## Background
Packers of food, feed and building materials stack heavy cases and bags on pallets, often over two or three shifts. We build handling machinery and sell it to the integrators who equip these halls. They need a floor-mounted four-axis palletizing robot arm. We expect to make 600 a year. It is a middle-priced product: cost counts, but a stopped line costs the user more.

## Goals
- Carry 250 kg, gripper included, at a reach of 3.15 m from the slewing axis to the tool's axis.
- Keep the load level in every position.
- Place the tool face anywhere from floor level to 2 m high, at 2 m from the slewing axis.
- Slew 180° either way, and turn the tool 270° either way.
- Slew and move the arm at 95°/s; turn the tool at 240°/s.
- Return to a taught point within 0.5 mm.
- Know its position after a year without power.
- Hold the load when power fails, yet let each driven axis be released by hand.
- Survive a run into the end of slewing or arm travel at full speed and load. A cheap part may be spoiled, a main part may not.

## Constraints
- Foot within 1,300 × 1,000 mm; mass up to 2,000 kg.
- Existing floor plate: eight M24 bolts on an 800 mm circle, 10° either side of each diagonal, with 45 mm guide sleeves at two opposite bolts.
- Tool face to ISO 9409-1-160-11-M12, with 6 bar air and eight signal lines brought to the wrist.
- Existing control cabinet: drive power up to 480 V, and 24 V. All plugs sit at the back of the foot.
- Dusty halls, hosed down: IP65. The arm stands in a fenced cell.
- Our boring heads stop at 100 mm diameter.

---

## What 250 kg asks of each axis
The payload weighs 2,450 N. With a level load it acts on the arms as if it hung at the wrist pivot. I choose a lower arm of 1,280 mm and an upper arm of 1,350 mm, so the payload alone asks 2,450 × 1.28 = 3.1 kN m of the first and 2,450 × 1.35 = 3.3 kN m of the second. About the slewing axis its inertia is 250 × 3.15² = 2,480 kg m².

The shoulder stands 300 mm before the slewing axis and the tool 290 mm before the wrist. With 155° between the arms, shoulder and wrist are 2,568 mm apart, which gives a reach of 3,158 mm. Travels of -42° to 85° for the lower arm and -20° to 120° for the upper arm cover the pallet. At 2 m out, the tool face goes from the floor to 2.3 m.

## Both arm drives at the shoulder
A drive at the elbow is the simple choice. But reducer and motor weigh 48 + 24 = 72 kg, and out there they load the lower arm's axis with 72 × 9.81 × 1.28 = 0.9 kN m. I put both drives on the shoulder's line, facing each other in two cheeks. One swings the lower arm. The other swings a 500 mm crank, which pulls the upper arm's 500 mm tail through a parallel rod.

The price is the rod's lever, which shrinks to 500 × sin 25° = 211 mm when the arms stretch or fold. The controller must keep them 25° to 155° apart. At full reach, payload and an estimated 65 kg of wrist pull the rod with about 19 kN. Its aluminium I-section of about 2,900 mm² sees 7 MPa.

## A level load without a fifth motor
A tilt motor at the wrist would have to hold 2,450 × 0.29 = 710 N m and would add a second drive at the arm's end. Two levelling rods and a triangular link do it by geometry, and no brake or control fault can tip the load.

The link's front arm is 540 mm at 40°, its rear arm 455 mm at 21.5°. These angles centre each lever on its travel: the front lever is 185 mm at both ends, the rear one 203 mm. Payload and wrist then pull the front rod with 315 × 9.81 × 0.29 / 0.185 = 4.8 kN at rest. I allow 7.7 kN in motion. The rods are steel tubes, 55 × 8 mm, with cast steel eyes welded on and bored afterwards, so length and parallelism come from one fixture.

## Two kinds of balance
Payload and wrist ask 315 × 9.81 × 1.35 = 4.2 kN m of axis 3, which is all its motor gives. A grey iron counterweight on the crank turns with the upper arm and relieves it at every angle.

For the lower arm the same cure is too heavy: 6.1 kN m at 0.7 m needs almost 900 kg, and the robot would pass 2,000 kg. A spring balancer between frame and elbow gives 5 kN upright and 21.5 kN at 85°, on a lever of 284 mm: 6.1 kN m. It holds two nested pairs of springs in series, with a sliding guide between them. One inner spring of 760 mm on a mean diameter of 122 mm would be 6.2 to 1 and could buckle; each half is 3.1 to 1. With both balances I estimate at most 3.4 kN m on axis 2 and 2.5 kN m on axis 3.

## Motors and reducers
All reducers are bought cycloidal units, whose own bearings carry the links; the lower arm's second leg runs on a ball bearing round the crank's hub.

- **Slewing:** 44 × 130/30 = 191 to 1. The motor stands beside the axis and drives a centre gear, which leaves the middle free for cables. A 26 N m motor gives 26 × 191 × 0.85 = 4.2 kN m, enough to accelerate the payload alone at 1.7 rad/s².
- **Arms:** 193 to 1, 4.2 kN m. 95°/s needs 3,056 rpm of the motor's 3,100.
- **Tool:** 121 to 1, 7 × 121 × 0.85 = 720 N m. 240°/s needs 4,840 of 5,000 rpm.

The large drives peak at 12.25 kN m. At the shoulder nine M16 screws grip each output: 9 × 120 kN × 0.15 × 0.102 m = 16.5 kN m. One diamond dowel only clocks it.

## Castings, and the 100 mm boring head
At 600 a year, sand castings beat weldments, which would need many plates, jigs and stress relief. Base, frame, lower arm and crank are ductile iron. From the elbow outward the large castings are of aluminium A356: an upper arm of about 90 kg would weigh some 240 kg in iron.

Elbow and wrist turn on taper roller bearings of 65 × 100 × 27 mm, which our heads can just bore for. Larger fits are circle-milled with a gauged last pass. Picked rings and shims set the preload, and the nuts then clamp the cones solid, so these pivots have no play.

The balancer hangs outside the elbow's near ear. Its shaft sees 21.5 kN × 137 mm at the ear's bearing, or 109 MPa at 65 mm diameter. As the shaft turns with the upper arm, by up to 100° under full pull, that swings by up to ±84 MPa; tripled for notches it is 252 MPa, and tempered 42CrMo4 bears about 400.

## Running into the end
I estimate 1.1 to 1.15 kJ in either arm axis at full speed and load, to which the motor's 5.5 kg rotor, 88 mm across, adds some 0.25 kJ at 3,056 rpm. Polyurethane buffers take about 1.2 kJ at each end of either axis; forward, two round ones share it. One more round one and two small blocks limit the angle between the arms.

A fixed slewing stop would cost part of the turn. A pin that rocks 22° to either side lets the frame's lug past the middle, so it still reaches 180° each way. The pin is soft steel and yields at about 62 kN, before its axle or the base.

## Cables through a turning base
The harness runs inside the base, through the reducer and along both arms. About half a metre takes the slewing twist, some 400° a metre, too much for jacketed cables of this size. There the jackets end, and loose fine-stranded cores and thin screened pairs run on in a slack braid. Air and signals end on the wrist housing, and the tool's own hoses take its turning.

The base's rear housing holds the plugs, four brake release buttons, the measuring board and its battery. A foam bulkhead shuts it off from the drained cable tunnel, and gasketed covers close it.

## Building and servicing it
Base, slewing reducer and frame come first. Lower arm and crank go in together between the cheeks and get their reducers; then follow upper arm, wrist and linkage. The harness is drawn in loose. The shoulder motors and the counterweight follow, then the balancer with the arm upright, where its force is close to its least. Two jacking screws push its piston down for fitting and removal. The harness is clipped last, in the arms through openings for a hand, and the base's lid is shut.

## Check against the brief
- **Payload and reach:** 250 kg by calculation; 3,158 mm. Met, if the upper arm's openings last.
- **Level load:** met by geometry.
- **Stacking height:** floor to 2.3 m at 2 m out. Met.
- **Turning:** ±180° and ±300°. Met.
- **Speeds:** met, with only 1 % of motor speed in hand on the arms.
- **Repeatability of 0.5 mm and IP65:** to be tested.
- **Two or three shifts:** the life of reducers, springs and twisted cores has to be worked out.
- **Position memory:** 3.6 Ah / 0.15 mA = 2.7 years. Met by calculation.
- **Holding and release:** a brake and a button for each motor. A shoulder brake must hold 3,400 / 193 = 18 N m; its torque isn't specified yet and must be. The buttons need 24 V from a key switch in the cabinet; without that supply no axis can be released, and a power failure could leave someone pinned. So a 24 V battery with its charger, in a vented IP65 case, comes with each robot, stands beside the cabinet and backs up the key switch. All four brakes draw 2.4 A, and its 7 Ah, rated for slow discharge, last less than 7 / 2.4 = 2.9 hours even when new. To be tested at full load.
- **End stops:** missed where the arms stretch or fold against each other. The dampers there take about half of one arm's full-speed blow at most, and when both arms fold at once, payload and wrist alone bring 315 × (2.1 + 2.2)² / 2 = 2.9 kJ. So the controller's limit must hold until larger buffers there take the whole blow. Their size and seats have to be worked out without loss of reach, which has only 8 mm to spare. At their other ends the arms bring up to 1.4 kJ with the rotor's share, against the buffers' 1.2 kJ. That is a miss as well, so these buffers must grow and are then to be tested. Slewing brings 3.4 kJ from the payload alone; the pin should take about 5 kJ, and the arm adds its own share: 0.7 kJ from the wrist, about 0.5 kJ from the upper arm, and more than the remaining 0.4 kJ from lower arm, linkage and balancer. So slewing misses too, and the pin must be thicker; by how much, with counterweight, frame and the fast-turning centre gear and motor counted in, and whether axle and base still outlast it, has to be worked out.
- **Foot:** 1,131 × 850 mm. Met.
- **Mass:** 1,650 kg specified; the pieces may add up to 1,750 kg. Met.
- **Floor plate, tool face and supply:** eight M24 holes on 800 mm, 10° off the diagonals, with two 45 mm seats; eleven M12 on 160 mm, 6 bar air and eight signal lines; 480 V and 24 V. Met.
- **Cost:** not costed.

Weak spots remain. The balancer is welded shut, so a broken spring means a new balancer. The upper arm's cable openings see an estimated ±40 MPa. Sound sand-cast A356-T6 bears about ±60, porous metal less, so their peak stress has to be worked out and their rims thickened if it is too high. With its low buffer half squeezed, the counterweight all but touches the base's lid, so its underside must be cut back. The base, frame, arms and wrist housing may hide shrinkage, so the first ones are to be X-rayed. The linkage has no guards and relies on the fence.

The model below still lacks the larger buffers between the arms and at their ends, the thicker slewing pin, the cut-back counterweight, the brakes' torque and the release battery. All hold up its release.

design.py (build123d, millimetres) builds the pieces and their assembly, and ends with product, the parts list, where each made piece names the folder of its shop programs. Its other words: bodies: what moves as one, the first standing still; joins: how the copies of a body hold; joints: a tree, each at 0 in the pose drawn; stops: copies that meet at the end of a range; loops: pins that close a linkage; couples: gears, screws, belts and cables; followers: pushed along until they touch; springs: their two ends; order: each copy with the way it comes from, and how far; show: about six seconds of the product at work; stands: false if it is held, hung or bolted down; mounted: what a wall, door or bench holds; pushed: stays until it is moved on; yearly: how many are made in a year; spec: the ratings, loads, sizes and flows of such a product; drives: what moves each axis; tools: tool points with their payload; harnesses: wires and cables with their ends, holds and runs, cut to length. Part 1 of 5:

FILE: design.py
"""Four-axis palletizing robot: 250 kg payload, 3.15 m reach.

The arm points to -x. "Near" is the balancer's side (-y), "far" the side of the levelling rods (+y).
Round pieces are built about z; links are built in side view (x, z) about their first pivot.
"""

import math
from collections import defaultdict, namedtuple
from functools import cache
from types import SimpleNamespace

from build123d import *


NEAR, FAR, UP, DOWN, BACK, FORE = (0, -1, 0), (0, 1, 0), (0, 0, 1), (0, 0, -1), (1, 0, 0), (-1, 0, 0)
PITCH = {4: 0.7, 5: 0.8, 6: 1, 8: 1.25, 10: 1.5, 12: 1.75, 16: 2, 20: 2.5, 24: 3}  # ISO 261, coarse
CLEAR = {4: 4.5, 5: 5.5, 6: 6.6, 8: 9, 10: 11, 12: 13.5, 16: 17.5}  # ISO 273, medium

# An outline runs anticlockwise through corners (x, y), rounded corners (x, y, radius) and eyes that it wraps.
Eye = namedtuple("Eye", "x y r")
# A machined feature starts at "at" and goes "depth" into the metal; "way" points out of it, toward the tool.
# Kinds: face and recess (round, flat floor), seat (a close fit, with a lead-in), flat (size is length, width, corner radius),
# hole, reamed, thread, countersunk, spigot (an outside fit) and groove (for an O-ring in a face; size is its mean diameter).
# "raw" is the diameter that is there before the cut.
Cut = namedtuple("Cut", "kind at way size depth raw pitch", defaults=(0, 0))


class Sizes(SimpleNamespace):
    """The named sizes of one unit."""
    __hash__ = object.__hash__


def polar(r, degrees, about=(0, 0)):
    return about[0] + r * math.cos(math.radians(degrees)), about[1] + r * math.sin(math.radians(degrees))


def circle_of(r, count, first=0, about=(0, 0)):
    return [polar(r, first + 360 * k / count, about) for k in range(count)]


def moved(point, by):
    return point[0] + by[0], point[1] + by[1]


def at_y(point, y):
    return point[0], y, point[1]


SHOULDER = (-300, 815)
LOWER_ARM, UPPER_ARM, CRANK = 1280, 1350, 500
LINK_FRONT, LINK_REAR = polar(540, 140), polar(455, 21.5)
TOOL_X, TOOL_Z = -290, -233  # from the wrist pivot to the middle of the tool face
BALANCER_PIN = (-39, 281)  # from the shoulder
AXIS_2, AXIS_3 = 0.7, 39.2  # lower arm forward of upright, upper arm below level
RANGE_1, RANGE_2, RANGE_3, RANGE_4 = (-180, 180), (-42, 85), (-20, 120), (-300, 300)
ELBOW = polar(LOWER_ARM, 90 + AXIS_2, SHOULDER)
WRIST = polar(UPPER_ARM, 180 + AXIS_3, ELBOW)
BALANCER_FOOT = moved(BALANCER_PIN, SHOULDER)
BALANCER_LENGTH = math.dist(ELBOW, BALANCER_FOOT)

# ---- Foundry and fits
DRAFT, STOCK, LEAD_IN = 1, 3, 1
SNUG, PRESS, SHRINK = 0.02, 0.04, 0.08  # tight on the diameter: bearing seats that a shoulder backs, press fits, shrink fits
SLIDE, PLAY = 0.03, 0.06  # loose on the diameter: bearing rings and pins that slide into place, spigots
CORD, GROOVE = 2, (2.8, 1.5)  # O-rings between faces, squeezed by a quarter: the groove's width and depth

# ---- Pivot bearings and seals: bore, outside, width
BIG_BEARING, SMALL_BEARING = (65, 100, 27), (40, 68, 19)  # taper roller bearings 33013 and 32008
BIG_SEAL, HUB_SEAL, SMALL_SEAL, SLEEVE_SEAL = (75, 90, 8), (80, 100, 10), (50, 68, 8), (100, 120, 12)
CRANK_BEARING, GEAR_BEARING = (240, 300, 28), (120, 150, 16)  # ball bearings 61848 and 61824
BALL_JOINT, BALL_SPHERE = (40, 68, 40), 60  # spherical plain bearing GE 40 FW-2RS, lined with PTFE fabric for loads that never reverse
EYE_WIDTH, EYE_GAP = 72, 2
CUP_AT, TAKE_UP = 20, 3  # from the upper arm's face to a cup's shoulder; the setting ring between a collar and its cone
STUD_COLLAR, STUD_END, STUD_THREAD = 11, 71, 19
STUD_FLANGE, STUD_SPIGOT, STUD_GRIP = 13, (40, 20), 4.5  # each overhung stud is screwed to its link by a flange; the grip lies under the screws' heads
ROD_FLANGE, BALANCER_FLANGE = Sizes(d=86, screws=circle_of(34, 4, 45), tapped=23), Sizes(d=90, screws=circle_of(36, 8, 22.5), tapped=32)  # for 7.7 and 25 kN
ARM_SEAT, ARM_SHRINK, SHAFT_FLANGE = 70, 0.1, (84, 5)  # the shafts go into the upper arm chilled
SHAFT_LOCK = Sizes(at=44, neck=62, width=11, screw=10, length=20)  # a set screw in a groove keeps each of them there
EYE_CORE, EYE_SHOULDER, BALL_RACE = 60, 6, 25
CONE_SHIMS = (SMALL_BEARING[0], 50, EYE_SHOULDER)  # picked for each rod eye's preload, so that the tight nut clamps both cones against creeping
NUT_BIG, NUT_SMALL = (65, 85, 15, 2), (40, 58, 11, 1.5)  # prevailing-torque bearing nuts, turned from the end by a pin socket: thread, outside, width, pitch
NUT_END, NUT_THREAD = NUT_BIG[2] + 2 * NUT_BIG[3], NUT_BIG[2] + 4 * NUT_BIG[3]  # the thread runs two pitches past each face of a large nut
FORK_FLANGE = Sizes(d=80, thick=10, grip=3.5, screws=circle_of(32.5, 4, 45))  # it seats on the far ear, so that its screws load that ear alone
FORK_PLAY = 0.3  # the ball sits tight on the chilled shaft, and its spacer has this end play to the near ear
FORK_PAD, FORK_TIP = 30, 30  # radius of the milled pad on the near ear, and how far the shaft reaches into that ear
GAUGE_PIN = 8  # a pin through two reamed holes finds the zero of axes 2, 3 and 4

# ---- Cycloidal reducers: z runs from the output face toward the motor
REDUCER_1 = Sizes(name="Base reducer", length=150, carrier=170, bore=68, race=186, pins=52, cranks=112, cam=24,
                  case=[(237, 7), (237, 47), (260, 47), (260, 85), (205, 85), (205, 135)],
                  case_screw=12, case_ring=221, case_angles=[a + 12.5 * k for a, count in ((-25, 7), (130, 9)) for k in range(count)],
                  screw=16, ring=145, spread=12, dowel=(20, 40), dowel_ring=118, module=2, planet=43, ratio=44, kg=115, rating="4900 N m, hollow, 44:1")
REDUCER_2 = Sizes(name="Shoulder reducer", length=120, carrier=130, bore=26, race=143, pins=48, cranks=67.5, cam=22,
                  case=[(155, 25), (155, 78), (185, 78), (185, 104), (155, 104), (155, 118)],
                  case_screw=12, case_ring=170, case_angles=[22.5 * k for k in range(16)],
                  screw=16, ring=102, spread=15.5, dowel=(20, 40), dowel_ring=78, module=1.5, sun=18, planet=72, kg=48, rating="4900 N m, 193:1")
REDUCER_4 = Sizes(name="Wrist reducer", length=78, carrier=72, bore=17, race=81, pins=40, cranks=36, cam=11,
                  case=[(120, 12), (120, 36), (90, 36), (90, 76)],
                  case_screw=8, case_ring=109, case_angles=[a + 22.5 * k for a in (-56.25, 123.75) for k in range(6)],
                  screw=8, ring=60, spread=16, dowel=(10, 24), dowel_ring=42, module=1, sun=18, planet=54, kg=13, rating="780 N m, 121:1")
PILOT = 5  # how deep a reducer's output lies in the link that it drives
DOWEL_ANGLE, DOWEL_LAND = 210, 3  # a diamond dowel bears on two lands, across the radius only, and so leaves the centring to the pilot

# ---- Servo motors: z runs from the flange face to the rear cover
LARGE_MOTOR = Sizes(name="Large motor", square=180, length=285, flange=28, spigot=114.3, pcd=200, screw=12, flute=15,
                    shaft=32, reach=45, key=(10, 8, 28), bearing=(40, 80, 18), seal=(40, 62, 7), stator=150, rotor=88,
                    sockets=40, kg=24, amps=12, rating="8.4 kW 26 N m 3100 rpm 480 V")
SMALL_MOTOR = Sizes(name="Wrist motor", square=124, length=188, flange=24, spigot=80, pcd=145, screw=8, flute=10,
                    shaft=19, reach=33, key=(6, 6, 20), bearing=(25, 52, 15), seal=(25, 40, 7), stator=104, rotor=60,
                    sockets=14, kg=8, amps=5.6, rating="3.7 kW 7 N m 5000 rpm 480 V")
SPIGOT_LENGTH, SHAFT_SHOULDER = 4, 5
SWIVEL = Sizes(z=28, neck=8, kink=30, mouth=18, way=(44, 38, 12))  # the large motor's angled sockets, which can be turned, and the straight ways for their plugs
SWIVELS = {"power": (23, 1), "signal": (12, -1)}  # thread and side
SIGNAL_DROP = 12  # the signal socket sits lower, clear of the crank when that has squeezed its damper by half
TERMINAL_BOX = (10, 70, 45)  # on the wrist motor's cover
TAPER_PLUG = (12, 1.5, 10)  # DIN 906: thread, pitch, length

# ---- Base
BASE_SOLE, BASE_FOOT, BASE_DOME, BASE_NECK = 9, 95, 135, 220
BASE_PLAN = [(-410, 0), (-388, -200, 300), (-362, -310, 120), (-250, -410, 140), (-150, -425, 30), (730, -258)]  # near half
BASE_INNER = [(-399, 0), (-377, -199, 200), (-352, -304, 100), (-245, -399, 120), (-150, -414, 20), (347, -319, 10)]
BASE_CROWN = [(0, BASE_SOLE), (500, BASE_SOLE), (500, 92), (410, 101), (235, BASE_DOME), (219, BASE_DOME), (218, 178), (187, 178), (178, BASE_NECK + STOCK), (0, BASE_NECK + STOCK)]
BASE_VAULT = [(0, -30), (500, -30), (500, 82), (410, 91), (228, 125), (208, 126), (206, 167), (0, 167)]
BASE_RAMP = [(0, 60), (365, 60), (365, 157), (40, BASE_DOME - 1)]
BASE_BOX = [(356, BASE_SOLE), (648, BASE_SOLE), (721, 213), (358, 213)]
FRONT_PAD, REAR_PAD = [(-380, -195, 8), (-352, -305, 80), (-245, -402, 90), (-135, -415, 8), (-135, -300, 30), (-270, -195, 30)], [(132, -364, 8), (368, -319, 8), (368, -190, 20), (275, -190, 30), (132, -300, 30)]
FOOT_POCKETS = [[(141, -440), (356, -440), (356, -180, 30), (285, -180, 30), (150, -300, 30)], [(-420, -440), (-165, -440), (-185, -300, 30), (-300, -185, 30), (-420, -175)]]
FLOOR_BOLTS = [polar(400, 90 * k + a) for k in range(4) for a in (35, 55)]  # for M24
GUIDE_SLEEVES, GUIDE_SEAT = FLOOR_BOLTS[::4], (45, 15)  # H7 seats under two opposite bolts, for the guide sleeves of the foundation plate
BOX_TOP, BOX_FLOOR, BOX_BACK = 213, 18, 640
LID, LID_AT, LID_THICK, LID_SINK = (254, 440, 12), (503, 0), 5, 11.2
GASKET, GASKET_SPACER = 6, (6.4, 10, 4)  # foam, squeezed by a third down to the spacers in its screw holes
LID_SCREWS = [(x, y) for x in (-116, 0, 116) for y in (-209, -70, 70, 209) if x or abs(y) > 100]
PANEL, PANEL_Z, SHEET = (390, 140, 8), 120, 3  # connector plate
PANEL_SCREWS = [(u, v) for u in (-184, -62, 62, 184) for v in (-60, 60)]
BOARD, BOARD_AT, STANDOFF = (100, 170), (542, 0, 32), 10  # measuring board on its bosses
BOARD_THICK, BOARD_PLUGS = 1.6, {"J1": (24, 77, 0), **{f"J{k}": (14, y, 90) for k, y in zip((2, 3, 4, 5), (54, 21, -15, -53))}, "J6": (24, -77, 0), "J7": (-28, -75, 0)}
BOARD_SCREWS = [(x, y) for x in (-44, 44) for y in (-79, 0, 79)]
TRUNK, BARE_TRUNK = 32, 28  # the harness with its jackets, and without them from the riser down
TUNNEL, TUNNEL_Z, BOX_FRONT = (100, 106, 12), 72, 367  # its way from the connector housing to the sleeve
BULKHEAD = Sizes(thick=12, oversize=3)  # two foam halves shut the tunnel round the harness
BASE_CLIP, BATTERY_CLIP = (420, 24, 56), (464, -135, 32)  # screws of the clips
EARTH_SCREW, EARTH_LUG = (575, 150, 34), 0.8
BASE_DRAINS = [(0, 0), (325, 0)]  # let out what comes down the cable sleeve
OIL_DRAIN = Sizes(angle=30, r=184.5, z=197, riser=154)
BATTERY = (18, 104)  # keeps the turn counts
STOP_AT, STOP_THICK, STOP_FOOT, STOP_TAPER = (0, -326, 62), 30, 50, 6
STOP_LEAN = 22  # the stop pin rocks aside, so that axis 1 reaches a full turn
STOP_SOCKET = (250, 140, 25)  # solid iron round the slot, down to the sole
STOP_AXLE, STOP_SCREW = (30, 94), 33  # in a crash the soft pin bends at its waist under 60 to 95 kN, by 40 degrees for 5 kJ, and is then renewed
STOP_WASHER, STOP_GAP = (30, 56, 5), 4  # rubber, squeezed between the pin and its slot
ZERO_PIN = (*polar(283, -30), 160)
SLEEVE_SCREWS, SLEEVE_RING = circle_of(64, 4, 45), 107
REDUCER_1_Z = BASE_NECK - PILOT
SLEEVE_Z = REDUCER_1_Z - 16

# ---- Frame; side outlines are measured from the shoulder
RING_R, RING_Z, DECK_Z, DECK_TOP, MOTOR_1_Z = 297.5, 300, 397, 460, 465
CHEEK_IN, CHEEK_OUT, CHEEK_R, CHEEK_EDGE = 200, 290, 268, 45
FAR_CHEEK = [(-150, -418, 50), (293, -418), (293, -105, 120), (478, 125), (430, 238), Eye(0, 0, CHEEK_R)]
NEAR_CHEEK = [(-150, -418, 50), (CHEEK_R, -418), Eye(0, 0, CHEEK_R)]
NEAR_CHEEK_RELIEF = [(-290, 101), (-60, 226, 200), (200, 226), (200, 340), (-290, 340)]  # the balancer's rod swings here
BALANCER_LUG = [(-228, 128), (0, 150), (150, 215), (20, 275, 60), Eye(*BALANCER_PIN, 48), (-92, 268, 15), (-178, 256, 8), (-192, 190, 80)]
FAR_HOLLOW = [(-143, -407, 42), (283, -407), (283, -101, 110), (425, 78, 15), (360, 125, 30), (365, 231), Eye(0, 0, CHEEK_R - 11)]
NEAR_HOLLOW = [(-143, -407, 42), (CHEEK_R - 11, -407), Eye(0, 0, CHEEK_R - 11)]
DECK_PLAN = [(-300, -270), (-190, -280), (-165, -383, 6), (163, -383, 6), (192, -322, 6)]  # near half
DECK_TAIL = [(140, -352, 20), (262, -282, 50), (313, -90, 300)]  # near half
CHEEK_BLEND = [(-14, DECK_TOP - 5), (46, DECK_TOP - 5), (46, DECK_TOP - 1), (-9, DECK_TOP + 1, 50), (-9, 540), (-14, 540)]  # from the cheeks' backs into the deck
DECK_NOSE = [(-149, -418, 50), (20, -418), (20, -355), (-169, -355)]
SIDE_PAD_Y, REAR_PIN_Y, LUG_Y = 383, 347, 242
CENTRE_GEAR = Sizes(module=3, teeth=130, pinion=30, z=402, width=24.5, bore=130, screws=circle_of(100, 6))
MOTOR_1_ANGLE = -56.5
MOTOR_1 = polar(CENTRE_GEAR.module * (CENTRE_GEAR.teeth + CENTRE_GEAR.pinion) / 2, MOTOR_1_ANGLE)
GEAR_ROOF, GEAR_BEARING_Z, GEAR_RELIEF = 438, 430, (143, 1.5)  # the relief keeps the frame off the bearing's inner ring
OUTPUT_Y, CASE_SEAT_Y, MOTOR_Y = 150, 228, 302  # shoulder stack, on each side
COVER_R, COVER_SPIGOT, COVER_CIRCLE = 220, 380, 207
COVER_SCREWS, COVER_GRIP, COVER_RIM, SCREW_CAP = circle_of(COVER_CIRCLE, 8, 22.5), 14, 27, (14, 4)  # sunk under flush caps
SHOULDER_GAUGE = (COVER_CIRCLE, 315)  # radius and angle of the gauge pin's holes, with axes 2 and 3 at zero
GAUGE_PORTS = [polar(COVER_CIRCLE, a) for a in (SHOULDER_GAUGE[1], 180 - SHOULDER_GAUGE[1])]  # the pin's way through the cover ring, one for each side, under like caps
OIL_PLUGS, OIL_PLUG_Z = [polar(175, a) for a in (90, 153, 270)], 26
# Polyurethane dampers, met just past the ends of the ranges; the places are those of their seats
DAMPER, DAMPER_STUD = (75, 40), (12, 20)
DAMPER_BLOCK, BLOCK_SCREW, BLOCK_GRIP = (64, 32, 30), 20, 5  # where a round one has no room
FRAME_DAMPERS = [(-470, side * 90, 567) for side in (-1, 1)]  # axis 2 forward, 0.6 kJ each
# At full speed and load axes 2 and 3 bring 1.1 kJ. Squeezed by half, each buffer takes 1.2 kJ; a steel strike plate spreads the blow over it.
TALL_BUFFER, FLAT_BUFFER, STRIKE_PLATE = (64, 96, 80), (100, 100, 55), 15
BACK_BUFFER = (-408, 122, 556)  # axis 2 backward: a tall one, which stops it by -49.5 degrees
LOW_PAD = Sizes(x=226, y=-122, z=-235, gap=1.5, slip=20)  # axis 3 at its low end: a cast pad under the crank meets the flat one, which stops it by -24.6 degrees
LOW_BUFFER = (SHOULDER[0] + LOW_PAD.x, LOW_PAD.y, SHOULDER[1] + LOW_PAD.z - LOW_PAD.gap - FLAT_BUFFER[2])
HIGH_STOP = Sizes(angle=230, r=235, at=RANGE_3[1] + 0.7, y=-180, lug=-164)  # axis 3 at its high end: a lug that leads the crank's arm meets a tall one, let into the near cheek
BRACKET_Y, BRACKET_SCREWS = -18, [(-170, -48), (-105, -48)]  # harness bracket
BRACKET = [(-185, DECK_TOP + 7), (-90, DECK_TOP + 7), (-90, 590, 20), (-15, 640, 8), (-15, 690, 8), (-90, 765, 8), (-135, 765, 8), (-250, 640, 8), (-250, 595, 8), (-185, 545, 20)]
DECK_CLIPS = [(-282, 100), (-282, -100), (-30, 133)]  # screws of the clips
DECK_PLUG = (60, 150)

# ---- Lower arm, upright
HUB_R, FOOT_GAP, LEG_Y, EAR_IN, EAR_OUT, EAR_R = 195, 95, 160, 116, 168, 84
EAR_FLANK, EAR_BOSS_R, HUB_CORE_R = 162, 66, 60  # the balancer passes 10 from the flank
LOWER_SIDE = [Eye(0, 0, HUB_R + 2), (96, 176, 100), (34, 215, 60), (50, 835, 3000), Eye(0, LOWER_ARM, EAR_R), (-152, 950, 2000), (-212, 560, 3000), (-224, 170, 300)]
LOWER_WIDTH = [(0, -260), (LEG_Y, -260), (LEG_Y, 235, 150), (140, 320, 150), (140, 940, 400), (EAR_FLANK, 1160, 300), (EAR_FLANK, 1420), (0, 1420)]
LOWER_EDGE, LOWER_CORE_EDGE = 22, 16  # outside and inside radius of the box's corners
LOWER_HOLLOW = [(-211, 197, 20), (25, 212, 20), (25, 500, 2000), (41, 850, 1000), (41, 1000, 300), (48, 1085, 20), (13, 1169, 20), (-39, 1169, 25), (-121, 1028, 60), (-141, 940, 300), (-200, 560, 2500)]
LOWER_HOLLOW_WIDTH = [(0, 190), (144, 190), (144, 245, 60), (129, 310, 100), (129, 945, 200), (146, 1180), (0, 1180)]
BACK_LUG, BACK_STOP = [(-28, -160), (-28, -292, 5), (10, -292, 10), (115, -150)], RANGE_2[0] - 1  # drawn as it meets its buffer
FOOT_FORK = [(-270, -280), (250, -280), (250, 215), (0, 200), (-270, 120)]
HEAD_FORK = [(-185, 940), (-45, 1180, 40), (20, 1180, 30), (110, 990), (130, 1410), (-185, 1410)]
LOWER_DAMPER = (59, -70, 280)  # meets the crank when the arms fold
STRETCH_STOP = Sizes(angle=-68, along=250, y=72)  # two blocks meet the upper arm's tail when the arms stretch
CRANK_HUB_Y, CRANK_RECESS = 135, [(-270, -240), (250, -240), (250, HUB_R + 2), Eye(0, 0, HUB_R + 4), (-85, 185), (-270, 185)]  # a recess of the near leg clears the crank's hub and its buffer
LOWER_CLAMPS = [(25, 400, 47), (41, 920, 63)]  # inner wall, height, boss face
HAND_HOLE, LOWER_HAND_HOLES, UPPER_HAND_HOLE = (140, 100, 30), (510, 810), -680  # in the lower arm's back and under the upper arm, beside the clips

# ---- Crank and counterweight, drawn at the low end of axis 3
CRANK_PIN = polar(CRANK, RANGE_3[0])
CRANK_ARM = [(108, -255), (413, -232, 60), (455, -247, 20), (478, -286, 15), (556, -286), (556, -236), Eye(*CRANK_PIN, 67), (150, -78)]
CRANK_HEAD = [(400, -233), (455, -247, 20), (478, -286, 15), (556, -286), (556, -236), Eye(*CRANK_PIN, 66), (385, -150, 30)]
CRANK_GUSSET = [(20, -185), (112, -253), (372, -231), (325, -136, 20), (265, -130, 15), (240, -91), (150, -80)]
SHELF_Z, SHELF_Y, FORK_GAP, FORK_Y = -240, (-100, 150), 38, 92
WEIGHT_SCREWS = [(x, y) for x in (590, 636) for y in (-66, 88)]
WEIGHT_R, WEIGHT_FRONT, WEIGHT_Y, WEIGHT_NECK_Y = 1013, 670, (-382, 315), (-92, 135)
WEIGHT_WALL = 44
WEIGHT_BAY = [(640, -366), (672, -366), (752, -170, 250), (752, 175), (672, 300), (640, 300)]  # its hollow front
WEIGHT_SCOOPS = [(-425, 88, 390), (345, -68, 218)]  # y, z and radius of the hollows on both sides of the neck
WEIGHT_SIDE = [(WEIGHT_FRONT, -533), (1030, -533), (1030, -164), (WEIGHT_FRONT, -132)]
WEIGHT_NECK = [(564, SHELF_Z - 2 * STOCK), (700, SHELF_Z - 2 * STOCK), (700, -136), (545, -125)]

# ---- Upper arm, level, from the elbow
NOSE_R, NOSE_Y, SADDLE_R, SADDLE_Y, CABLE_SLOT, TAIL_Z, NOSE_WINDOW, NOSE_SLOT_END = 68, 88, 82, 110, 25, 7, -1238, -1260
NOSE_WINDOW_PLAN = [(NOSE_WINDOW - 31, -42, 12), (NOSE_WINDOW + 38, -42, 40)]  # near half; it ends round in the roof, which the payload bends to and fro
UPPER_SIDE = [Eye(-UPPER_ARM, 0, NOSE_R), (-1220, -60, 500), (-720, 25, 6000), (-330, 72, 1500), (300, 75), (345, 160), (132, 362, 125), (-300, 315, 3000), (-800, 218, 4000), (-1200, 115, 1500)]
UPPER_SADDLE = [(-292, 106, 14), (-272, 68, 14), (-92, 52, 70), Eye(0, 0, SADDLE_R), (100, TAIL_Z, 35), (420, TAIL_Z, 45), Eye(CRANK, 0, 62), (430, 116, 300), (325, 168, 12)]
UPPER_HOLLOW = [(-1272, -48, 10), (-720, 37, 4000), (-330, 84, 1000), (265, 88, 20), (290, 192, 30), (127, 348, 110), (-300, 303, 2500), (-800, 206, 3000), (-1272, 78, 10)]
SADDLE_HOLLOW = [(-235, 80, 5), (-82, 63, 30), (-62, 20, 5), (284, 20, 5), (418, 99, 6), (320, 152, 8), (-235, 98, 5)]
# The harness's way through the elbow's hub, which stays whole before and behind it and so carries the balancer's moment across
ELBOW_WAY = [(-130, -130), (130, -130), (130, -20), (62, 5, 40), (40, 50, 40), (28, 130), (-110, 130), (-110, 88), (-44, 48, 45), (-44, -8, 25), (-130, -10)]
UPPER_HOLLOW_WIDTH = [(-1300, -62), (-1050, -62), (-850, -72), (-600, -72), (-350, -78), (300, -78)]
FLANK_R, FLANK_Y, FLANK_RISE, FLANK_TAPER = 1800, 103, 10.5, 0.9  # the crowned sides
UPPER_PANELS = [((-201, 205), (0, 229), 46), ((-634, 142), (-435, 174), 40)]
UPPER_PADS = [(-357, 178), (-1133, 43)]
UPPER_CLAMPS = [(-1196, 30, -62), (-706, 126, -72)]  # place, and the inner wall there
UPPER_BOSSES = [(121, 119), (320, 133)]
TAIL_FORK = [(300, -110), (620, -110), (620, 82), (440, 82, 40), (300, 10)]

# ---- Block that carries a cable clip in the arms
CLAMP = Sizes(length=80, height=35, thick=20, screws=60, clip=19)

# ---- Triangular link, from the elbow
LINK_HUB_R, LINK_HUB_Y, LINK_THICK, LINK_FRONT_Y, ROD_EYE_R = 80, 175, 47, 218, 58
LINK_SEATS = (42, 57)  # depths of its near and far bearing
LINK_SIDE = [Eye(0, 0, 76), (190, 75, 420), Eye(*LINK_REAR, ROD_EYE_R), (-40, 345, 3000), Eye(*LINK_FRONT, ROD_EYE_R), (-275, 255, 330)]
LINK_POCKETS = [[(-352, 372, 8), (-352, 312, 8), (-290, 262, 20), (-205, 250, 8), (-265, 358, 8)],
                [(-243, 356, 8), (-178, 238, 8), (-30, 112, 8), (-30, 320, 8)],
                [(-268, 238, 5), (-78, 66, 8), (-48, 98, 8), (-195, 228, 8)],
                [(-12, 318, 8), (-12, 108, 8), (30, 98, 8), (180, 270, 8)],
                [(48, 88, 6), (62, 70, 6), (325, 222, 6), (202, 264, 8)],
                [(76, 56, 6), (95, 22, 8), (215, 96, 200), (358, 125, 8), (358, 218, 8)]]

# ---- Wrist housing, from the wrist pivot
WRIST_IN, WRIST_OUT, WRIST_BOSS_Y, WRIST_BOSS_R, HORN_Y = 94, 160, 200, 63, 142
WRIST_NEAR = [(-355, -160, 22), (-150, -160, 30), Eye(0, 0, 72), (-62, 42, 20), (-355, -110, 22)]
WRIST_FAR = [(-352, -160, 10), (-150, -160, 30), Eye(0, 0, 72), (-62, 42, 12), (-165, 42, 90), Eye(*LINK_FRONT, ROD_EYE_R + 2)]
CHEEK_POCKETS = [[(-135, -112, 10), (-42, -62, 6), (-70, -20), (-76, 18, 6), (-184, -38, 10)], [(-270, -84, 4), (-215, -108, 10), (-152, -108, 6), (-198, -46, 8)]]
HORN_POCKET = [(-330, -122, 20), (-150, -122, 30), (-402, 275, 20)]
MOTOR_4_Z, WRIST_DECK, CASE_4_Z, OUTPUT_4_Z = -105, -110, -170, -206
GREASE_INLET = (TOOL_X - 78, 0, WRIST_DECK)
WRIST_CLIP = (-115, 19.5, -118)
HORN_BOSSES, RIVET_HOLES = [(-356, 93), (-356, 151)], [(-172, -49), (-230, -123), (-172, -123)]  # for the tool's hose brackets, and for a sign
CASE_FLAT, FLANGE_GAUGE = 103, (110, 0)
SCREW_RING, SCREW_RING_SEAT = (9, 1.5), (12, 1.15)  # an O-ring round each screw of the tool flange
PORT_SCREWS = [(TOOL_X - 40, side * 78, WRIST_DECK) for side in (-1, 1)]  # brackets for the tool's air and signals

# ---- Rods
ROD_WIDTH, ROD_THICK, ROD_END_R = 90, 60, 72
TUBE, SOCKET, SOCKET_END, SOCKET_DEPTH = (55, 8), 72, 255, 50  # the tube's wall and its depth in the socket
FRONT_ROD_Y, REAR_ROD_Y, BALANCER_Y = (y + EYE_GAP + EYE_WIDTH / 2 for y in (HORN_Y, REAR_PIN_Y, LUG_Y))

# ---- Balancer
SHELL, SHELL_FROM, SHELL_TO = (215, 5), 113, 915  # measured from the elbow
PULL_ROD, GUIDE_TUBE = (90, 8), (60, 4.85)  # the guide is ground from tube 60.3 x 5
WALL_TOP, WALL_BOTTOM, WALL_SPIGOT, PISTON = 20, 22, 10, (200, 18)
EYE_NECK, PLUG_FLANGE, PULL_ROD_LENGTH, GUIDE_LENGTH = 55, 10, 754, 757
SPRING_STEP, SPRING_PLAY, GUIDE_PLATE = 10, 2, (202, 10)  # each end of each spring is centred by a step, with this play on the diameter
PISTON_AT = EYE_NECK + PLUG_FLANGE + PULL_ROD_LENGTH + 2 * SPRING_STEP  # measured from the lower pin
GUIDE_RING, SNAP_WIRE, PISTON_BUSH, TIP_BUSH = (100, 130, 8), 3.2, (68, 40), (73.5, 50)
JACK_SCREWS = [(-82, 0), (82, 0)]  # M12 screws push the piston down while the balancer is fitted or taken off; set screws then close the holes
SPRING_FLOOR = BALANCER_LENGTH - SHELL_TO + WALL_BOTTOM
GUIDE_AT, SPRING_ROOM = (SPRING_FLOOR + PISTON_AT) / 2, (PISTON_AT - SPRING_FLOOR - GUIDE_PLATE[1]) / 2
# Two nested pairs work in series, with a guide between them that slides on the pull rod: each spring is too short to buckle. Together 66 N/mm, 5 to 21.5 kN.
SPRINGS = {"Outer spring": Sizes(outer=198, wire=24, coils=6.5, free=400, fitted=SPRING_ROOM),
           "Inner spring": Sizes(outer=138, wire=16, coils=9.5, free=380, fitted=SPRING_ROOM - 2 * SPRING_STEP)}


# ======== Modelling helpers
SIDE, PLAN, FRONT = Plane.XZ, Plane.XY, Plane.YZ


def facing(at, way, turn=0):
    """A place whose z points along way; its x is the product's x, or its y if way lies along x."""
    return Plane(at, x_dir=(0, 1, 0) if abs(way[0]) > 0.99 else Vector(BACK) - Vector(way) * way[0], z_dir=way).location * Rot(0, 0, turn)


def up(z):
    return Pos(0, 0, z)


def over(z):
    """Upside down, with its origin at this height."""
    return Pos(0, 0, z) * Rot(180, 0, 0)


def posed(pivot, angle=0, y=0):
    """A link that is turned anticlockwise in side view."""
    return Pos(at_y(pivot, y)) * Rot(0, -angle, 0)


def outward(pivot, y, side, angle=0):
    """z points to that side of the robot, y up."""
    return posed(pivot, angle, y) * facing((0, 0, 0), (0, side, 0), 90 + 90 * side)


def swivel(side, turn=0):
    """The root of an angled socket on the large motor; unturned, it leans toward the flange."""
    return facing((side * LARGE_MOTOR.sockets, -LARGE_MOTOR.square / 2, SWIVEL.z), NEAR, turn)


def swivel_mouth():
    return up(SWIVEL.neck) * Rot(SWIVEL.kink, 0, 0) * up(SWIVEL.mouth)


def outline(corners):
    """The face inside a list of corners and eyes."""
    centres, wraps = [Vector(c[0], c[1]) for c in corners], [c.r if isinstance(c, Eye) else 0 for c in corners]
    sides = []
    for k in range(len(corners)):
        following = (k + 1) % len(corners)
        span = centres[following] - centres[k]
        out = span.normalized().rotate(Axis.Z, -math.degrees(math.acos((wraps[k] - wraps[following]) / span.length)))
        sides.append((centres[k] + out * wraps[k], centres[following] + out * wraps[following]))
    turns = []
    for k, corner in enumerate(corners):
        before, after = ((b - a).normalized() for a, b in (sides[k - 1], sides[k]))
        outward = (before - after).normalized() if (before - after).length > 1e-9 else before
        if isinstance(corner, Eye):
            turns.append([sides[k - 1][1], centres[k] + outward * corner.r, sides[k][0]])
        elif len(corner) == 3:
            half = math.radians(before.get_angle(after)) / 2
            leg = corner[2] * math.tan(half)
            turns.append([centres[k] - before * leg, centres[k] - outward * corner[2] * (1 / math.cos(half) - 1), centres[k] + after * leg])
        else:
            turns.append([centres[k]])
    with BuildSketch() as sketch:
        with BuildLine():
            for k, turn in enumerate(turns):
                Line(turns[k - 1][-1], turn[0])
                if len(turn) == 3:
                    ThreePointArc(*turn)
        make_face()
    face = sketch.face()
    return face if face.normal_at().Z > 0 else -face


def both_halves(half):
    """A plan that is given for its near half, from front to back."""
    return [*half, *[(c[0], -c[1], *c[2:]) for c in reversed(half) if c[1]]]


def oblong(length, width, r, about=(0, 0)):
    return [(about[0] + u * length / 2, about[1] + v * width / 2, *([r] if r else [])) for u, v in ((-1, -1), (1, -1), (1, 1), (-1, 1))]


def prism(corners, start, end, view=SIDE, draft=0, edge=0):
    """An outline drawn out from start to end along the view's axis, narrowing by draft, with its far edge rounded."""
    axis = Vector(*(abs(v) for v in view.z_dir))
    with BuildPart() as solid:
        extrude(outline(corners), abs(end - start), taper=draft)
        if edge:
            fillet(solid.faces().sort_by(Axis.Z)[-1].edges(), edge)
    shape = solid.part if (end - start) * axis.dot(view.z_dir) > 0 else solid.part.mirror(Plane.XY)
    return Pos(axis * start) * view.location * shape


def drum(centre, r, start, end, view=SIDE, draft=0):
    """A round boss from start to end along the view's axis."""
    axis = Vector(*(abs(v) for v in view.z_dir))
    with BuildPart() as solid:
        with BuildSketch():
            Circle(r)
        extrude(amount=abs(end - start), taper=draft)
    return facing(view.from_local_coords(tuple(centre[:2])) + axis * start, tuple(axis * math.copysign(1, end - start))) * solid.part


def turned(profile):
    """A profile of (radius, z) turned about z."""
    with BuildPart() as solid:
        revolve(Plane.XZ * outline(profile), Axis.Z)
    return solid.part


def ring(bore, outside, start, end):
    return turned([(bore / 2, start), (outside / 2, start), (outside / 2, end), (bore / 2, end)])


def drill_point(d):
    return d / 2 / math.tan(math.radians(59))


@cache
def cut_shape(kind, size, depth, raw, pitch):
    if kind == "flat":
        return prism(oblong(*size), 0, -depth, PLAN)
    r = size / 2
    if kind == "spigot":
        return turned([(r, -depth), (raw / 2, -depth), (raw / 2, 0), (r - LEAD_IN, 0), (r, -LEAD_IN)])
    if kind == "groove":
        return ring(size - GROOVE[0], size + GROOVE[0], -depth, 0)
    if kind == "countersunk":
        return turned([(0, 0), (0, -depth), (r, -depth), (r, r - LID_SINK / 2), (LID_SINK / 2, 0)])
    if kind == "thread":
        pitch = pitch or PITCH[size]
        core, drilled = r - pitch / 2, depth + 3 * pitch
        return turned([(0, 0), (0, -drilled - drill_point(2 * core)), (core, -drilled), (core, -depth), (r, -depth), (r, 0)])
    floor = -depth - (drill_point(size) if kind in ("hole", "reamed") else 0)
    mouth = [(r, -LEAD_IN), (r + LEAD_IN, 0)] if kind in ("seat", "reamed") else [(r, 0)]
    return turned([(0, 0), (0, floor), (r, -depth), *mouth])


def machine(cuts):
    """Takes the machined features out of the part that is being built."""
    for kinds in (("face", "flat"), ("seat", "recess", "spigot"), ("hole", "reamed", "thread", "countersunk", "groove")):
        shapes = [facing(c.at, c.way) * cut_shape(c.kind, c.size, c.depth, c.raw * (c.kind == "spigot"), c.pitch) for c in cuts if c.kind in kinds]
        if shapes:
            add(shapes, mode=Mode.SUBTRACT)


def faced(at, way, size, raw=0, stock=STOCK + 1):
    """The cut that leaves a finished face at this place."""
    return Cut("flat" if isinstance(size, tuple) else "face", tuple(Vector(at) + Vector(way) * stock), way, size, stock, raw)


def groove(at, way, size):
    return Cut("groove", at, way, size, GROOVE[1])


def carrier_ring(reducer):
    """Mean diameter of the O-ring that keeps the oil between a reducer's output and its link."""
    return 2 * reducer.carrier - 5


def plug_thread(at, way, depth=TAPER_PLUG[2] + 3):
    return Cut("thread", at, way, TAPER_PLUG[0], depth, pitch=TAPER_PLUG[1])


def carrier_screws(reducer):
    """Three screws through each of the carrier's three posts."""
    return [polar(reducer.ring, 90 + 120 * k + j * reducer.spread) for k in range(3) for j in (-1, 0, 1)]


def dowel(reducer, facing_far=False):
    """The pilot centres the output, one dowel clocks it, and the screws' grip carries its torque."""
    x, y = polar(reducer.dowel_ring, DOWEL_ANGLE)
    return -x if facing_far else x, y


def dowel_hole(reducer, at, way):
    d, length = reducer.dowel
    return Cut("reamed", at, way, d, length / 2 + 1)


def stud_cuts(pivot, y, way, flange, margin=2):
    """The seat of a flanged stud whose flange ends at y."""
    seat = y - way[1] * STUD_FLANGE
    return [faced(at_y(pivot, seat), way, flange.d + margin, stock=STUD_FLANGE - 2), Cut("seat", at_y(pivot, seat), way, STUD_SPIGOT[0], STUD_SPIGOT[1] + 1),
            *[Cut("thread", at_y(moved(p, pivot), seat), way, 8, flange.tapped) for p in flange.screws]]


def damper_thread(at, way):
    return Cut("thread", at, way, DAMPER_STUD[0], DAMPER_STUD[1] + 3)


def block_threads(place):
    """For a damper block that stands on this place."""
    plane = Plane(place)
    return [Cut("thread", tuple(plane.from_local_coords((x, 0))), tuple(plane.z_dir), 6, 13) for x in (-BLOCK_SCREW, BLOCK_SCREW)]


def case_screws(reducer):
    return [polar(reducer.case_ring, a) for a in reducer.case_angles]


def motor_screws(motor, about=(0, 0)):
    return circle_of(motor.pcd / 2, 4, 45, about)


# ======== Castings: the outer shape with its machining stock, the rooms that cores leave, and the cuts
def cored(shape, rooms, cuts):
    with BuildPart() as casting:
        add(shape)
        for room in rooms:
            add(room, mode=Mode.SUBTRACT)
        machine(cuts)
    return casting.part


def rim(part, side):
    """The edges round all the faces that look to this side."""
    flanks = [f for f in part.faces() if side * f.normal_at().Y > 0.5]
    return [e for f in flanks for e in f.edges() if sum(e in g.edges() for g in flanks) == 1]


def base_shape():
    with BuildPart() as base:
        add(turned(BASE_CROWN))
        add(prism(BASE_RAMP, -400, 400) & prism([(-400, 50), (400, 50), (400, 100), (250, 160, 200), (-250, 160, 200), (-400, 100)], -10, 370, FRONT))
        add(prism(oblong(189, 250, 8, (-2, -325)), 60, BASE_DOME - 0.5, PLAN, DRAFT))  # carries the stop pin
        add(prism(oblong(160, 140, 8, STOP_AT), BASE_DOME - 1, BASE_DOME + STOCK, PLAN, 3))
        add(prism(oblong(76, 90, 10, (-302, 0)), 100, BASE_DOME, PLAN, 3))  # levelling pad
        add(Pos(0, STOP_AT[1], 0) * prism([(-140, 105), (132, 105), (132, 120), (100, BASE_DOME - 1, 20), (-104, BASE_DOME - 1, 20)], -40, 40))  # ribs back both ends of the stop pin's slot
        add(drum(ZERO_PIN, 34, 120, ZERO_PIN[2] + STOCK, PLAN, 3))
        for corners in FOOT_POCKETS:
            pocket = prism(corners, 170, BASE_FOOT + STOCK, PLAN, 3)
            add([pocket, pocket.mirror(SIDE)], mode=Mode.SUBTRACT)
        shoulders = prism([(340, BASE_FOOT), (357, BASE_FOOT + 5), (420, 220), (340, 220)], 238, 400)
        add(prism(BASE_BOX, -400, 400) - shoulders - shoulders.mirror(SIDE))
        add(prism(both_halves(BASE_PLAN), BASE_SOLE, 240, PLAN, DRAFT), mode=Mode.INTERSECT)
        for pad in (FRONT_PAD, REAR_PAD):
            foot = prism(pad, BASE_SOLE, -STOCK, PLAN, 3)
            add([foot, foot.mirror(SIDE)])
    return base.part


def box_bosses():
    """Bosses on the floor of the connector housing, with their threads."""
    return [((*moved(p, BOARD_AT), BOARD_AT[2]), 4) for p in BOARD_SCREWS] + [(BASE_CLIP, 6), (BATTERY_CLIP, 6), (EARTH_SCREW, 6)]


def stop_slot():
    """Its ends slope, so that the leaning pin lies on them with its flank."""
    slope, foot = math.radians(STOP_LEAN - STOP_TAPER), STOP_FOOT + 2 * STOCK
    knee, top = (foot - STOP_FOOT / math.cos(slope)) / math.tan(slope), 110
    end = [(foot, -STOP_AT[2] - 10), (foot, knee), (foot + (top - knee) * math.tan(slope), top)]
    return Pos(STOP_AT) * prism([*end, *[(-x, z) for x, z in end[::-1]]], -STOP_THICK / 2 - STOP_GAP, STOP_THICK / 2 + STOP_GAP)


def base_rooms():
    with BuildPart() as underside:  # ribbed and open to the floor
        add(prism(both_halves(BASE_INNER), -25, 170, PLAN) & turned(BASE_VAULT))
        solid = [drum((0, 0), 109, BASE_SOLE, 180, PLAN), prism(oblong(400, 118, 0, (200, 0)), BASE_SOLE, BASE_DOME, PLAN)]
        solid += [prism(oblong(*STOP_SOCKET, STOP_AT), BASE_SOLE, 180, PLAN), prism(oblong(STOP_SOCKET[0], 100, 0, (STOP_AT[0], -400)), 28, 180, PLAN)]
        solid += [Rot(0, 0, a) * prism(oblong(380, 10, 0, (290, 0)), 40, 180, PLAN) for a in (45, 135, 225, 315)]
        solid += [drum(p, 30, 10, 180, PLAN) for p in FLOOR_BOLTS] + [drum(ZERO_PIN, 24, 110, 180, PLAN)]
        feet = [prism(FRONT_PAD, 20, -STOCK - 1, PLAN), prism(REAR_PAD, 20, -STOCK - 1, PLAN), prism([(128, -440), (370, -440), (370, -167), (280, -167), (137, -294)], 87, 180, PLAN),
                prism([(-430, -440), (-155, -440), (-176, -295), (-295, -176), (-430, -165)], 87, 180, PLAN)]
        for part in solid + feet + [f.mirror(SIDE) for f in feet]:
            add(part, mode=Mode.SUBTRACT)
        add(stop_slot())
        for x in (-80, 263):  # drain notches in the skirt
            notch = prism([(x - 42, BASE_SOLE), (x + 42, BASE_SOLE), (x + 34, 22, 6), (x - 34, 22, 6)], 440, 375 if x < 0 else 335)
            add([notch, notch.mirror(SIDE)])
    with BuildPart() as cable_way:  # from the connector housing to the sleeve
        add(turned([(0, BOX_FLOOR), (100, BOX_FLOOR, 10), (100, 176, 10), (46, 176, 10), (46, 270), (0, 270)]))
        add(prism(oblong(*TUNNEL, (0, TUNNEL_Z)), 0, 400, FRONT))
        add(prism(both_halves([(BOX_FRONT, -228, 8), (424, -228, 8), (424, -302, 12), (BOX_BACK - 11, -263, 12)]), BOX_TOP - 17, BOX_FLOOR, PLAN, edge=6))
        add(prism(oblong(60, 596, 10, (410, 0)), BOX_FLOOR, 86, PLAN))
        rims = [prism(oblong(LID[0] + 4, LID[1] + 4, 12, LID_AT), 186, 200, PLAN), prism(oblong(PANEL[0] + 4, PANEL[1] + 4, 8, (0, PANEL_Z)), BOX_BACK - 20, BOX_BACK, FRONT)]
        add(rims, mode=Mode.SUBTRACT)  # the covers' threads end blind in these
        add(prism(oblong(LID[0] - 44, LID[1] - 44, 12, LID_AT), 180, 270, PLAN))
        add(prism(oblong(PANEL[0] - 44, PANEL[1] - 42, 10, (0, PANEL_Z)), 600, 700, FRONT))
        add(prism(oblong(470, 160, 12, (0, PANEL_Z)), 770, BOX_BACK, FRONT, edge=4))
        for p, _ in box_bosses():
            add(drum(p, 11, 15, p[2] + STOCK, PLAN, 3), mode=Mode.SUBTRACT)
    return [*underside.solids(), cable_way.part]


def oil_drain():
    """Its mouth in the neck, and the way out."""
    return (*polar(OIL_DRAIN.r, OIL_DRAIN.angle), OIL_DRAIN.z), (*polar(1, OIL_DRAIN.angle), 0)


def base_cuts():
    lid_z, stop_top = BOX_TOP - LID_THICK - GASKET_SPACER[2], (*STOP_AT[:2], BASE_DOME)
    cuts = [faced((x, side * y, 0), DOWN, (270, 250, 10)) for x, y in ((-258, 305), (250, 277)) for side in (1, -1)]
    cuts += [faced((0, 0, BASE_NECK), UP, 364, 92), Cut("seat", (0, 0, BASE_NECK), UP, 2 * REDUCER_1.carrier, PILOT, 92),
             Cut("seat", (0, 0, REDUCER_1_Z), UP, 150, REDUCER_1_Z - SLEEVE_Z, 92),
             faced((-2, -340, BASE_DOME), UP, (210, 200, 10)), faced(ZERO_PIN, UP, 72), Cut("reamed", ZERO_PIN, UP, 20, 32),
             Cut("flat", stop_top, UP, (STOP_AXLE[0] + 0.2, STOP_AXLE[1] + 16, 8), BASE_DOME - STOP_AT[2] + STOP_AXLE[0] / 2),
             Cut("flat", (*LID_AT, BOX_TOP), UP, (LID[0] + 2, LID[1] + 2, LID[2]), BOX_TOP - lid_z)]
    cuts += [Cut("thread", (*p, REDUCER_1_Z), UP, 16, 30) for p in carrier_screws(REDUCER_1)] + [dowel_hole(REDUCER_1, (*dowel(REDUCER_1), REDUCER_1_Z), UP)]
    cuts += [Cut("thread", (*p, SLEEVE_Z), UP, 6, 14) for p in SLEEVE_SCREWS]
    cuts += [groove((0, 0, REDUCER_1_Z), UP, carrier_ring(REDUCER_1)), groove((0, 0, SLEEVE_Z), UP, SLEEVE_RING)]
    cuts += [Cut("hole", (*polar(OIL_DRAIN.riser, OIL_DRAIN.angle), REDUCER_1_Z), UP, 9, REDUCER_1_Z - OIL_DRAIN.z + 5), Cut("hole", *oil_drain(), 8, OIL_DRAIN.r - OIL_DRAIN.riser), plug_thread(*oil_drain(), 15)]
    cuts += [Cut("hole", (*p, BASE_SOLE), DOWN, 9, BOX_FLOOR - BASE_SOLE + 2) for p in BASE_DRAINS]
    cuts += [Cut("thread", (STOP_AT[0], STOP_AT[1] + y, STOP_AT[2] - STOP_AXLE[0] / 2), UP, 12, 23) for y in (-STOP_SCREW, STOP_SCREW)]
    cuts += [Cut("thread", (*moved(p, LID_AT), lid_z), UP, 5, 11) for p in LID_SCREWS]
    for p, d in box_bosses():
        cuts += [faced(p, UP, 24), Cut("thread", p, UP, d, 2 * d + 2)]
    cuts += [Cut("thread", (BOX_BACK, u, PANEL_Z + v), BACK, 6, 11) for u, v in PANEL_SCREWS]
    for p in FLOOR_BOLTS:
        cuts += [faced((*p, BASE_FOOT), UP, 50, stock=16), Cut("hole", (*p, BASE_FOOT), UP, 30, BASE_FOOT + 2)]
    return cuts + [Cut("seat", (*p, 0), DOWN, *GUIDE_SEAT) for p in GUIDE_SLEEVES]


@cache
def make_base():
    return cored(base_shape(), base_rooms(), base_cuts())


def cheek(corners, side, wall=0):
    """A cheek about the shoulder, or its hollow, with the front and top edge rounded."""
    with BuildPart() as solid:
        add(prism(corners, side * (CHEEK_IN + wall), side * (CHEEK_OUT - wall), draft=DRAFT))
        rim = solid.faces().sort_by(Axis.Y)[-1 if side > 0 else 0].edges().filter_by(GeomType.CIRCLE).sort_by(SortBy.RADIUS)[-1]
        fillet(rim, CHEEK_EDGE - wall)
    return solid.part

def high_stop():
    """The seat of the buffer that ends axis 3."""
    seat = polar(TALL_BUFFER[2], HIGH_STOP.angle + 90, polar(HIGH_STOP.r, HIGH_STOP.angle, SHOULDER))
    return facing(at_y(seat, HIGH_STOP.y), at_y(polar(1, HIGH_STOP.angle - 90), 0))


def buffer_niche(wall=0):
    """The room for that buffer, in which it can bulge."""
    return high_stop() * prism(oblong(TALL_BUFFER[0] + 16 + 2 * wall, TALL_BUFFER[1] + 16 + 2 * wall, 6 + wall, (-3, 0)), -3 * wall, TALL_BUFFER[2] + 6 + wall, PLAN)


def plug_way(side):
    """The straight way for a plug of a shoulder motor, seen from the cover ring."""
    return up(MOTOR_Y - CHEEK_OUT) * swivel(side) * swivel_mouth() * prism(oblong(*SWIVEL.way, (0, -4)), -SWIVEL.mouth, 165, PLAN)


def frame_shape():
    back, r = BACK_BUFFER[0], DAMPER[0] / 2
    with BuildPart() as frame:
        with Locations(at_y(SHOULDER, 0)):
            add(cheek(FAR_CHEEK, 1))
            add(drum(LINK_REAR, 72, CHEEK_IN, CHEEK_OUT - 8, draft=DRAFT))
            add(drum(LINK_REAR, 50, CHEEK_OUT - 10, REAR_PIN_Y - STUD_FLANGE + STOCK, draft=3))
            add(prism(DECK_NOSE, -CHEEK_IN - 30, CHEEK_IN + 30))
            add(cheek(NEAR_CHEEK, -1) - prism(NEAR_CHEEK_RELIEF, -190, -300))
            add(prism(BALANCER_LUG, -CHEEK_IN, PULL_ROD[0] / 2 + 4 - BALANCER_Y, draft=DRAFT))
            add(drum(BALANCER_PIN, 46, -CHEEK_IN - 20, STUD_FLANGE - LUG_Y - STOCK, draft=DRAFT))
            add([drum(polar(COVER_R, a), 16, 280, CHEEK_OUT + STOCK, draft=3) for a in (225, 315)])
            add(prism([(200, -380), (293, -380), (293, -105), (200, -105)], -CHEEK_IN, -262, draft=DRAFT))
            add(prism([(150, -160), (288, -160), (288, -107), (150, -107)], -250, -287, draft=DRAFT))
            for side in (1, -1):
                add(drum((0, 0), COVER_R - 1, side * 280, side * (CHEEK_OUT + STOCK), draft=DRAFT))
                add(prism(oblong(34, 60, 0, (270, -192)), side * 250, side * 296, draft=DRAFT))  # for the fork lift fitting
        add([prism(both_halves(plan), DECK_Z, DECK_TOP, PLAN, edge=edge) for plan, edge in ((DECK_PLAN, 5), (DECK_TAIL, 18))])
        add([prism(CHEEK_BLEND, side * (CHEEK_IN + 1), side * y) for side, y in ((1, CHEEK_OUT - 2), (-1, 260))])
        add(drum((0, 0), RING_R, RING_Z - STOCK, DECK_Z, PLAN))
        with Locations([Rot(0, 0, 7.5 + 15 * k) for k in range(24) if k not in (5, 6)]):
            add(prism([(RING_R - 14, 290), (RING_R + 5, 290), (RING_R + 5, 392), (RING_R - 10, 362), (RING_R - 14, 352)], -16, 16), mode=Mode.SUBTRACT)
        add(prism(oblong(78, 100, 4, (0, 332)), RING_Z - STOCK, DECK_Z, PLAN))  # stop lug
        add(drum(ZERO_PIN, 13, RING_Z, 269, PLAN, 3))  # zero mark
        add(prism(oblong(186, 186, 22, MOTOR_1), DECK_Z + 10, MOTOR_1_Z + STOCK, PLAN))
        add(drum((0, 0), 76, DECK_TOP, MOTOR_1_Z + STOCK, PLAN, 3))
        add(prism([Eye(-272, 535, 42), Eye(-228, 535, 42)], 280, CHEEK_OUT + 3, draft=3))  # pad for the rating plate
        for x, y, z in FRAME_DAMPERS:  # ledges under the lower arm
            add(prism([(x + 9, DECK_TOP - 5), (back, DECK_TOP - 5), *([(back, z + STOCK)] if y > 0 else [(back, z - 18), (x + r, z + STOCK)]), (x - 34, z + STOCK), (x - 28, z - 20, 30)], math.copysign(abs(y) - r, y), math.copysign(CHEEK_IN + 5, y)))
        add(prism(oblong(20, TALL_BUFFER[0], 0, (back - 10, BACK_BUFFER[2])), BACK_BUFFER[1] - TALL_BUFFER[1] / 2, CHEEK_IN + 5))
        add(prism(oblong(FLAT_BUFFER[0], FLAT_BUFFER[1] + 36, 20, (LOW_BUFFER[0], LOW_BUFFER[1] - 18)), DECK_TOP - 5, LOW_BUFFER[2] + STOCK, PLAN))
        seat = high_stop().position
        inner, outer = (polar(side * (TALL_BUFFER[0] / 2 + 2), HIGH_STOP.angle, polar(STOCK, HIGH_STOP.angle - 90, (seat.X, seat.Z))) for side in (-1, 1))
        add(prism([outer, (outer[0], DECK_TOP - 5), (-382, DECK_TOP - 5), (-382, 535, 30), (-348, 595, 8), inner], HIGH_STOP.y + TALL_BUFFER[1] / 2, -CHEEK_IN - 5))
        add([prism(oblong(30, 72, 12, (-427, 504)), HIGH_STOP.y + TALL_BUFFER[1] / 2 - 14, -CHEEK_IN - 15),
             prism(oblong(84, 38, 12, (LOW_BUFFER[1] - 16, DECK_TOP + 20)), LOW_BUFFER[0] - 55, LOW_BUFFER[0] + 55, FRONT)], mode=Mode.SUBTRACT)  # cored out under both buffers of axis 3
    return frame.part


def frame_rooms():
    with BuildPart() as gear_room:
        add(turned([(0, 250), (202, 250), (202, GEAR_ROOF, 3), (88, GEAR_ROOF), (88, GEAR_BEARING_Z - STOCK), (57, GEAR_BEARING_Z - STOCK), (52, 450), (52, 500), (0, 500)]))
        add(drum(MOTOR_1, 53, DECK_Z + 1, 500, PLAN))
        add(drum(motor_screws(LARGE_MOTOR, MOTOR_1)[1], 14, GEAR_ROOF - 6, DECK_TOP, PLAN), mode=Mode.SUBTRACT)  # keeps this thread out of the oil
    rooms = [gear_room.part]
    for side, hollow in ((1, FAR_HOLLOW), (-1, NEAR_HOLLOW)):
        with BuildPart() as room:
            with Locations(at_y(SHOULDER, 0)):
                add(cheek(hollow, side, 10))
                add(drum((0, 0), COVER_SPIGOT / 2 + 11, side * 170, side * 340), mode=Mode.SUBTRACT)
                if side < 0:
                    add([Pos(0, 0, -14) * prism(NEAR_CHEEK_RELIEF, -170, -340), posed(SHOULDER).inverse() * buffer_niche(10)], mode=Mode.SUBTRACT)
                else:
                    add([prism([(350, 60), (412, 70), (462, 128, 10), (424, 224, 10), (350, 226)], CHEEK_IN + 10, CHEEK_OUT - 28), drum(LINK_REAR, 18, 240, 380)])
                add([drum(p, 14, side * (CHEEK_OUT - 22), side * 340) for p in COVER_SCREWS] + [drum(polar(*SHOULDER_GAUGE), 13, side * 170, side * 340)], mode=Mode.SUBTRACT)
                add(drum((0, 0), REDUCER_2.case[0][0] - STOCK, side * 170, side * 240))
                add(drum((0, 0), COVER_SPIGOT / 2 - STOCK, side * (CASE_SEAT_Y + STOCK), side * 340))
                add(prism(oblong(124, 64, 0, (0, -224)), side * (CHEEK_IN + 10), side * (CHEEK_OUT - 10)))  # the motor's cables pass behind the cover ring
                add(prism(oblong(124, 50, 6, (0, -183)), side * 250, side * 340))
                add(prism(oblong(150, 84, 25, (0, -298)), side * 170, side * 230))
                add(drum((170, -290), 35, side * 170, side * 230))
            add([outward(SHOULDER, side * CHEEK_OUT, side) * plug_way(hand) for hand in (1, -1)] + [buffer_niche()] * (side < 0))
        rooms.append(room.part)
    pockets = [[(-412, -190, 12), (-245, -190, 12), (-305, -70, 150), (-305, 70, 150), (-245, 190, 12), (-412, 190, 12)], oblong(210, 70, 12, (0, -337)), oblong(56, 70, 12, (-78, 337)), oblong(56, 70, 12, (78, 337))]
    with BuildPart() as groove:  # lightens the ring from below
        add([ring(476, 552, RING_Z - 40, DECK_Z - 2), ring(476, 552, DECK_Z - 2, DECK_TOP - 14) & prism([(-400, -186), (8, -186), (8, -400), (400, -400), (400, 400), (8, 400), (8, 186), (-400, 186)], 200, 500, PLAN)])
        add([ring(434, 476, RING_Z - 40, DECK_Z - 2) & prism([(0, 0), polar(500, a), polar(500, b)], 200, 500, PLAN) for a, b in ((56, 124), (236, 284))])
        add([prism([(0, 0), polar(500, -78), polar(500, -22)], DECK_Z - 10, 500, PLAN), drum(ZERO_PIN, 15, 200, 500, PLAN)], mode=Mode.SUBTRACT)
    return rooms + list(groove.solids()) + [prism(oblong(36, 56, 10, (0, 334)), RING_Z - 30, DECK_TOP - 20, PLAN)] + [prism(p, DECK_Z - 30, DECK_TOP - 12, PLAN, edge=6) for p in pockets]
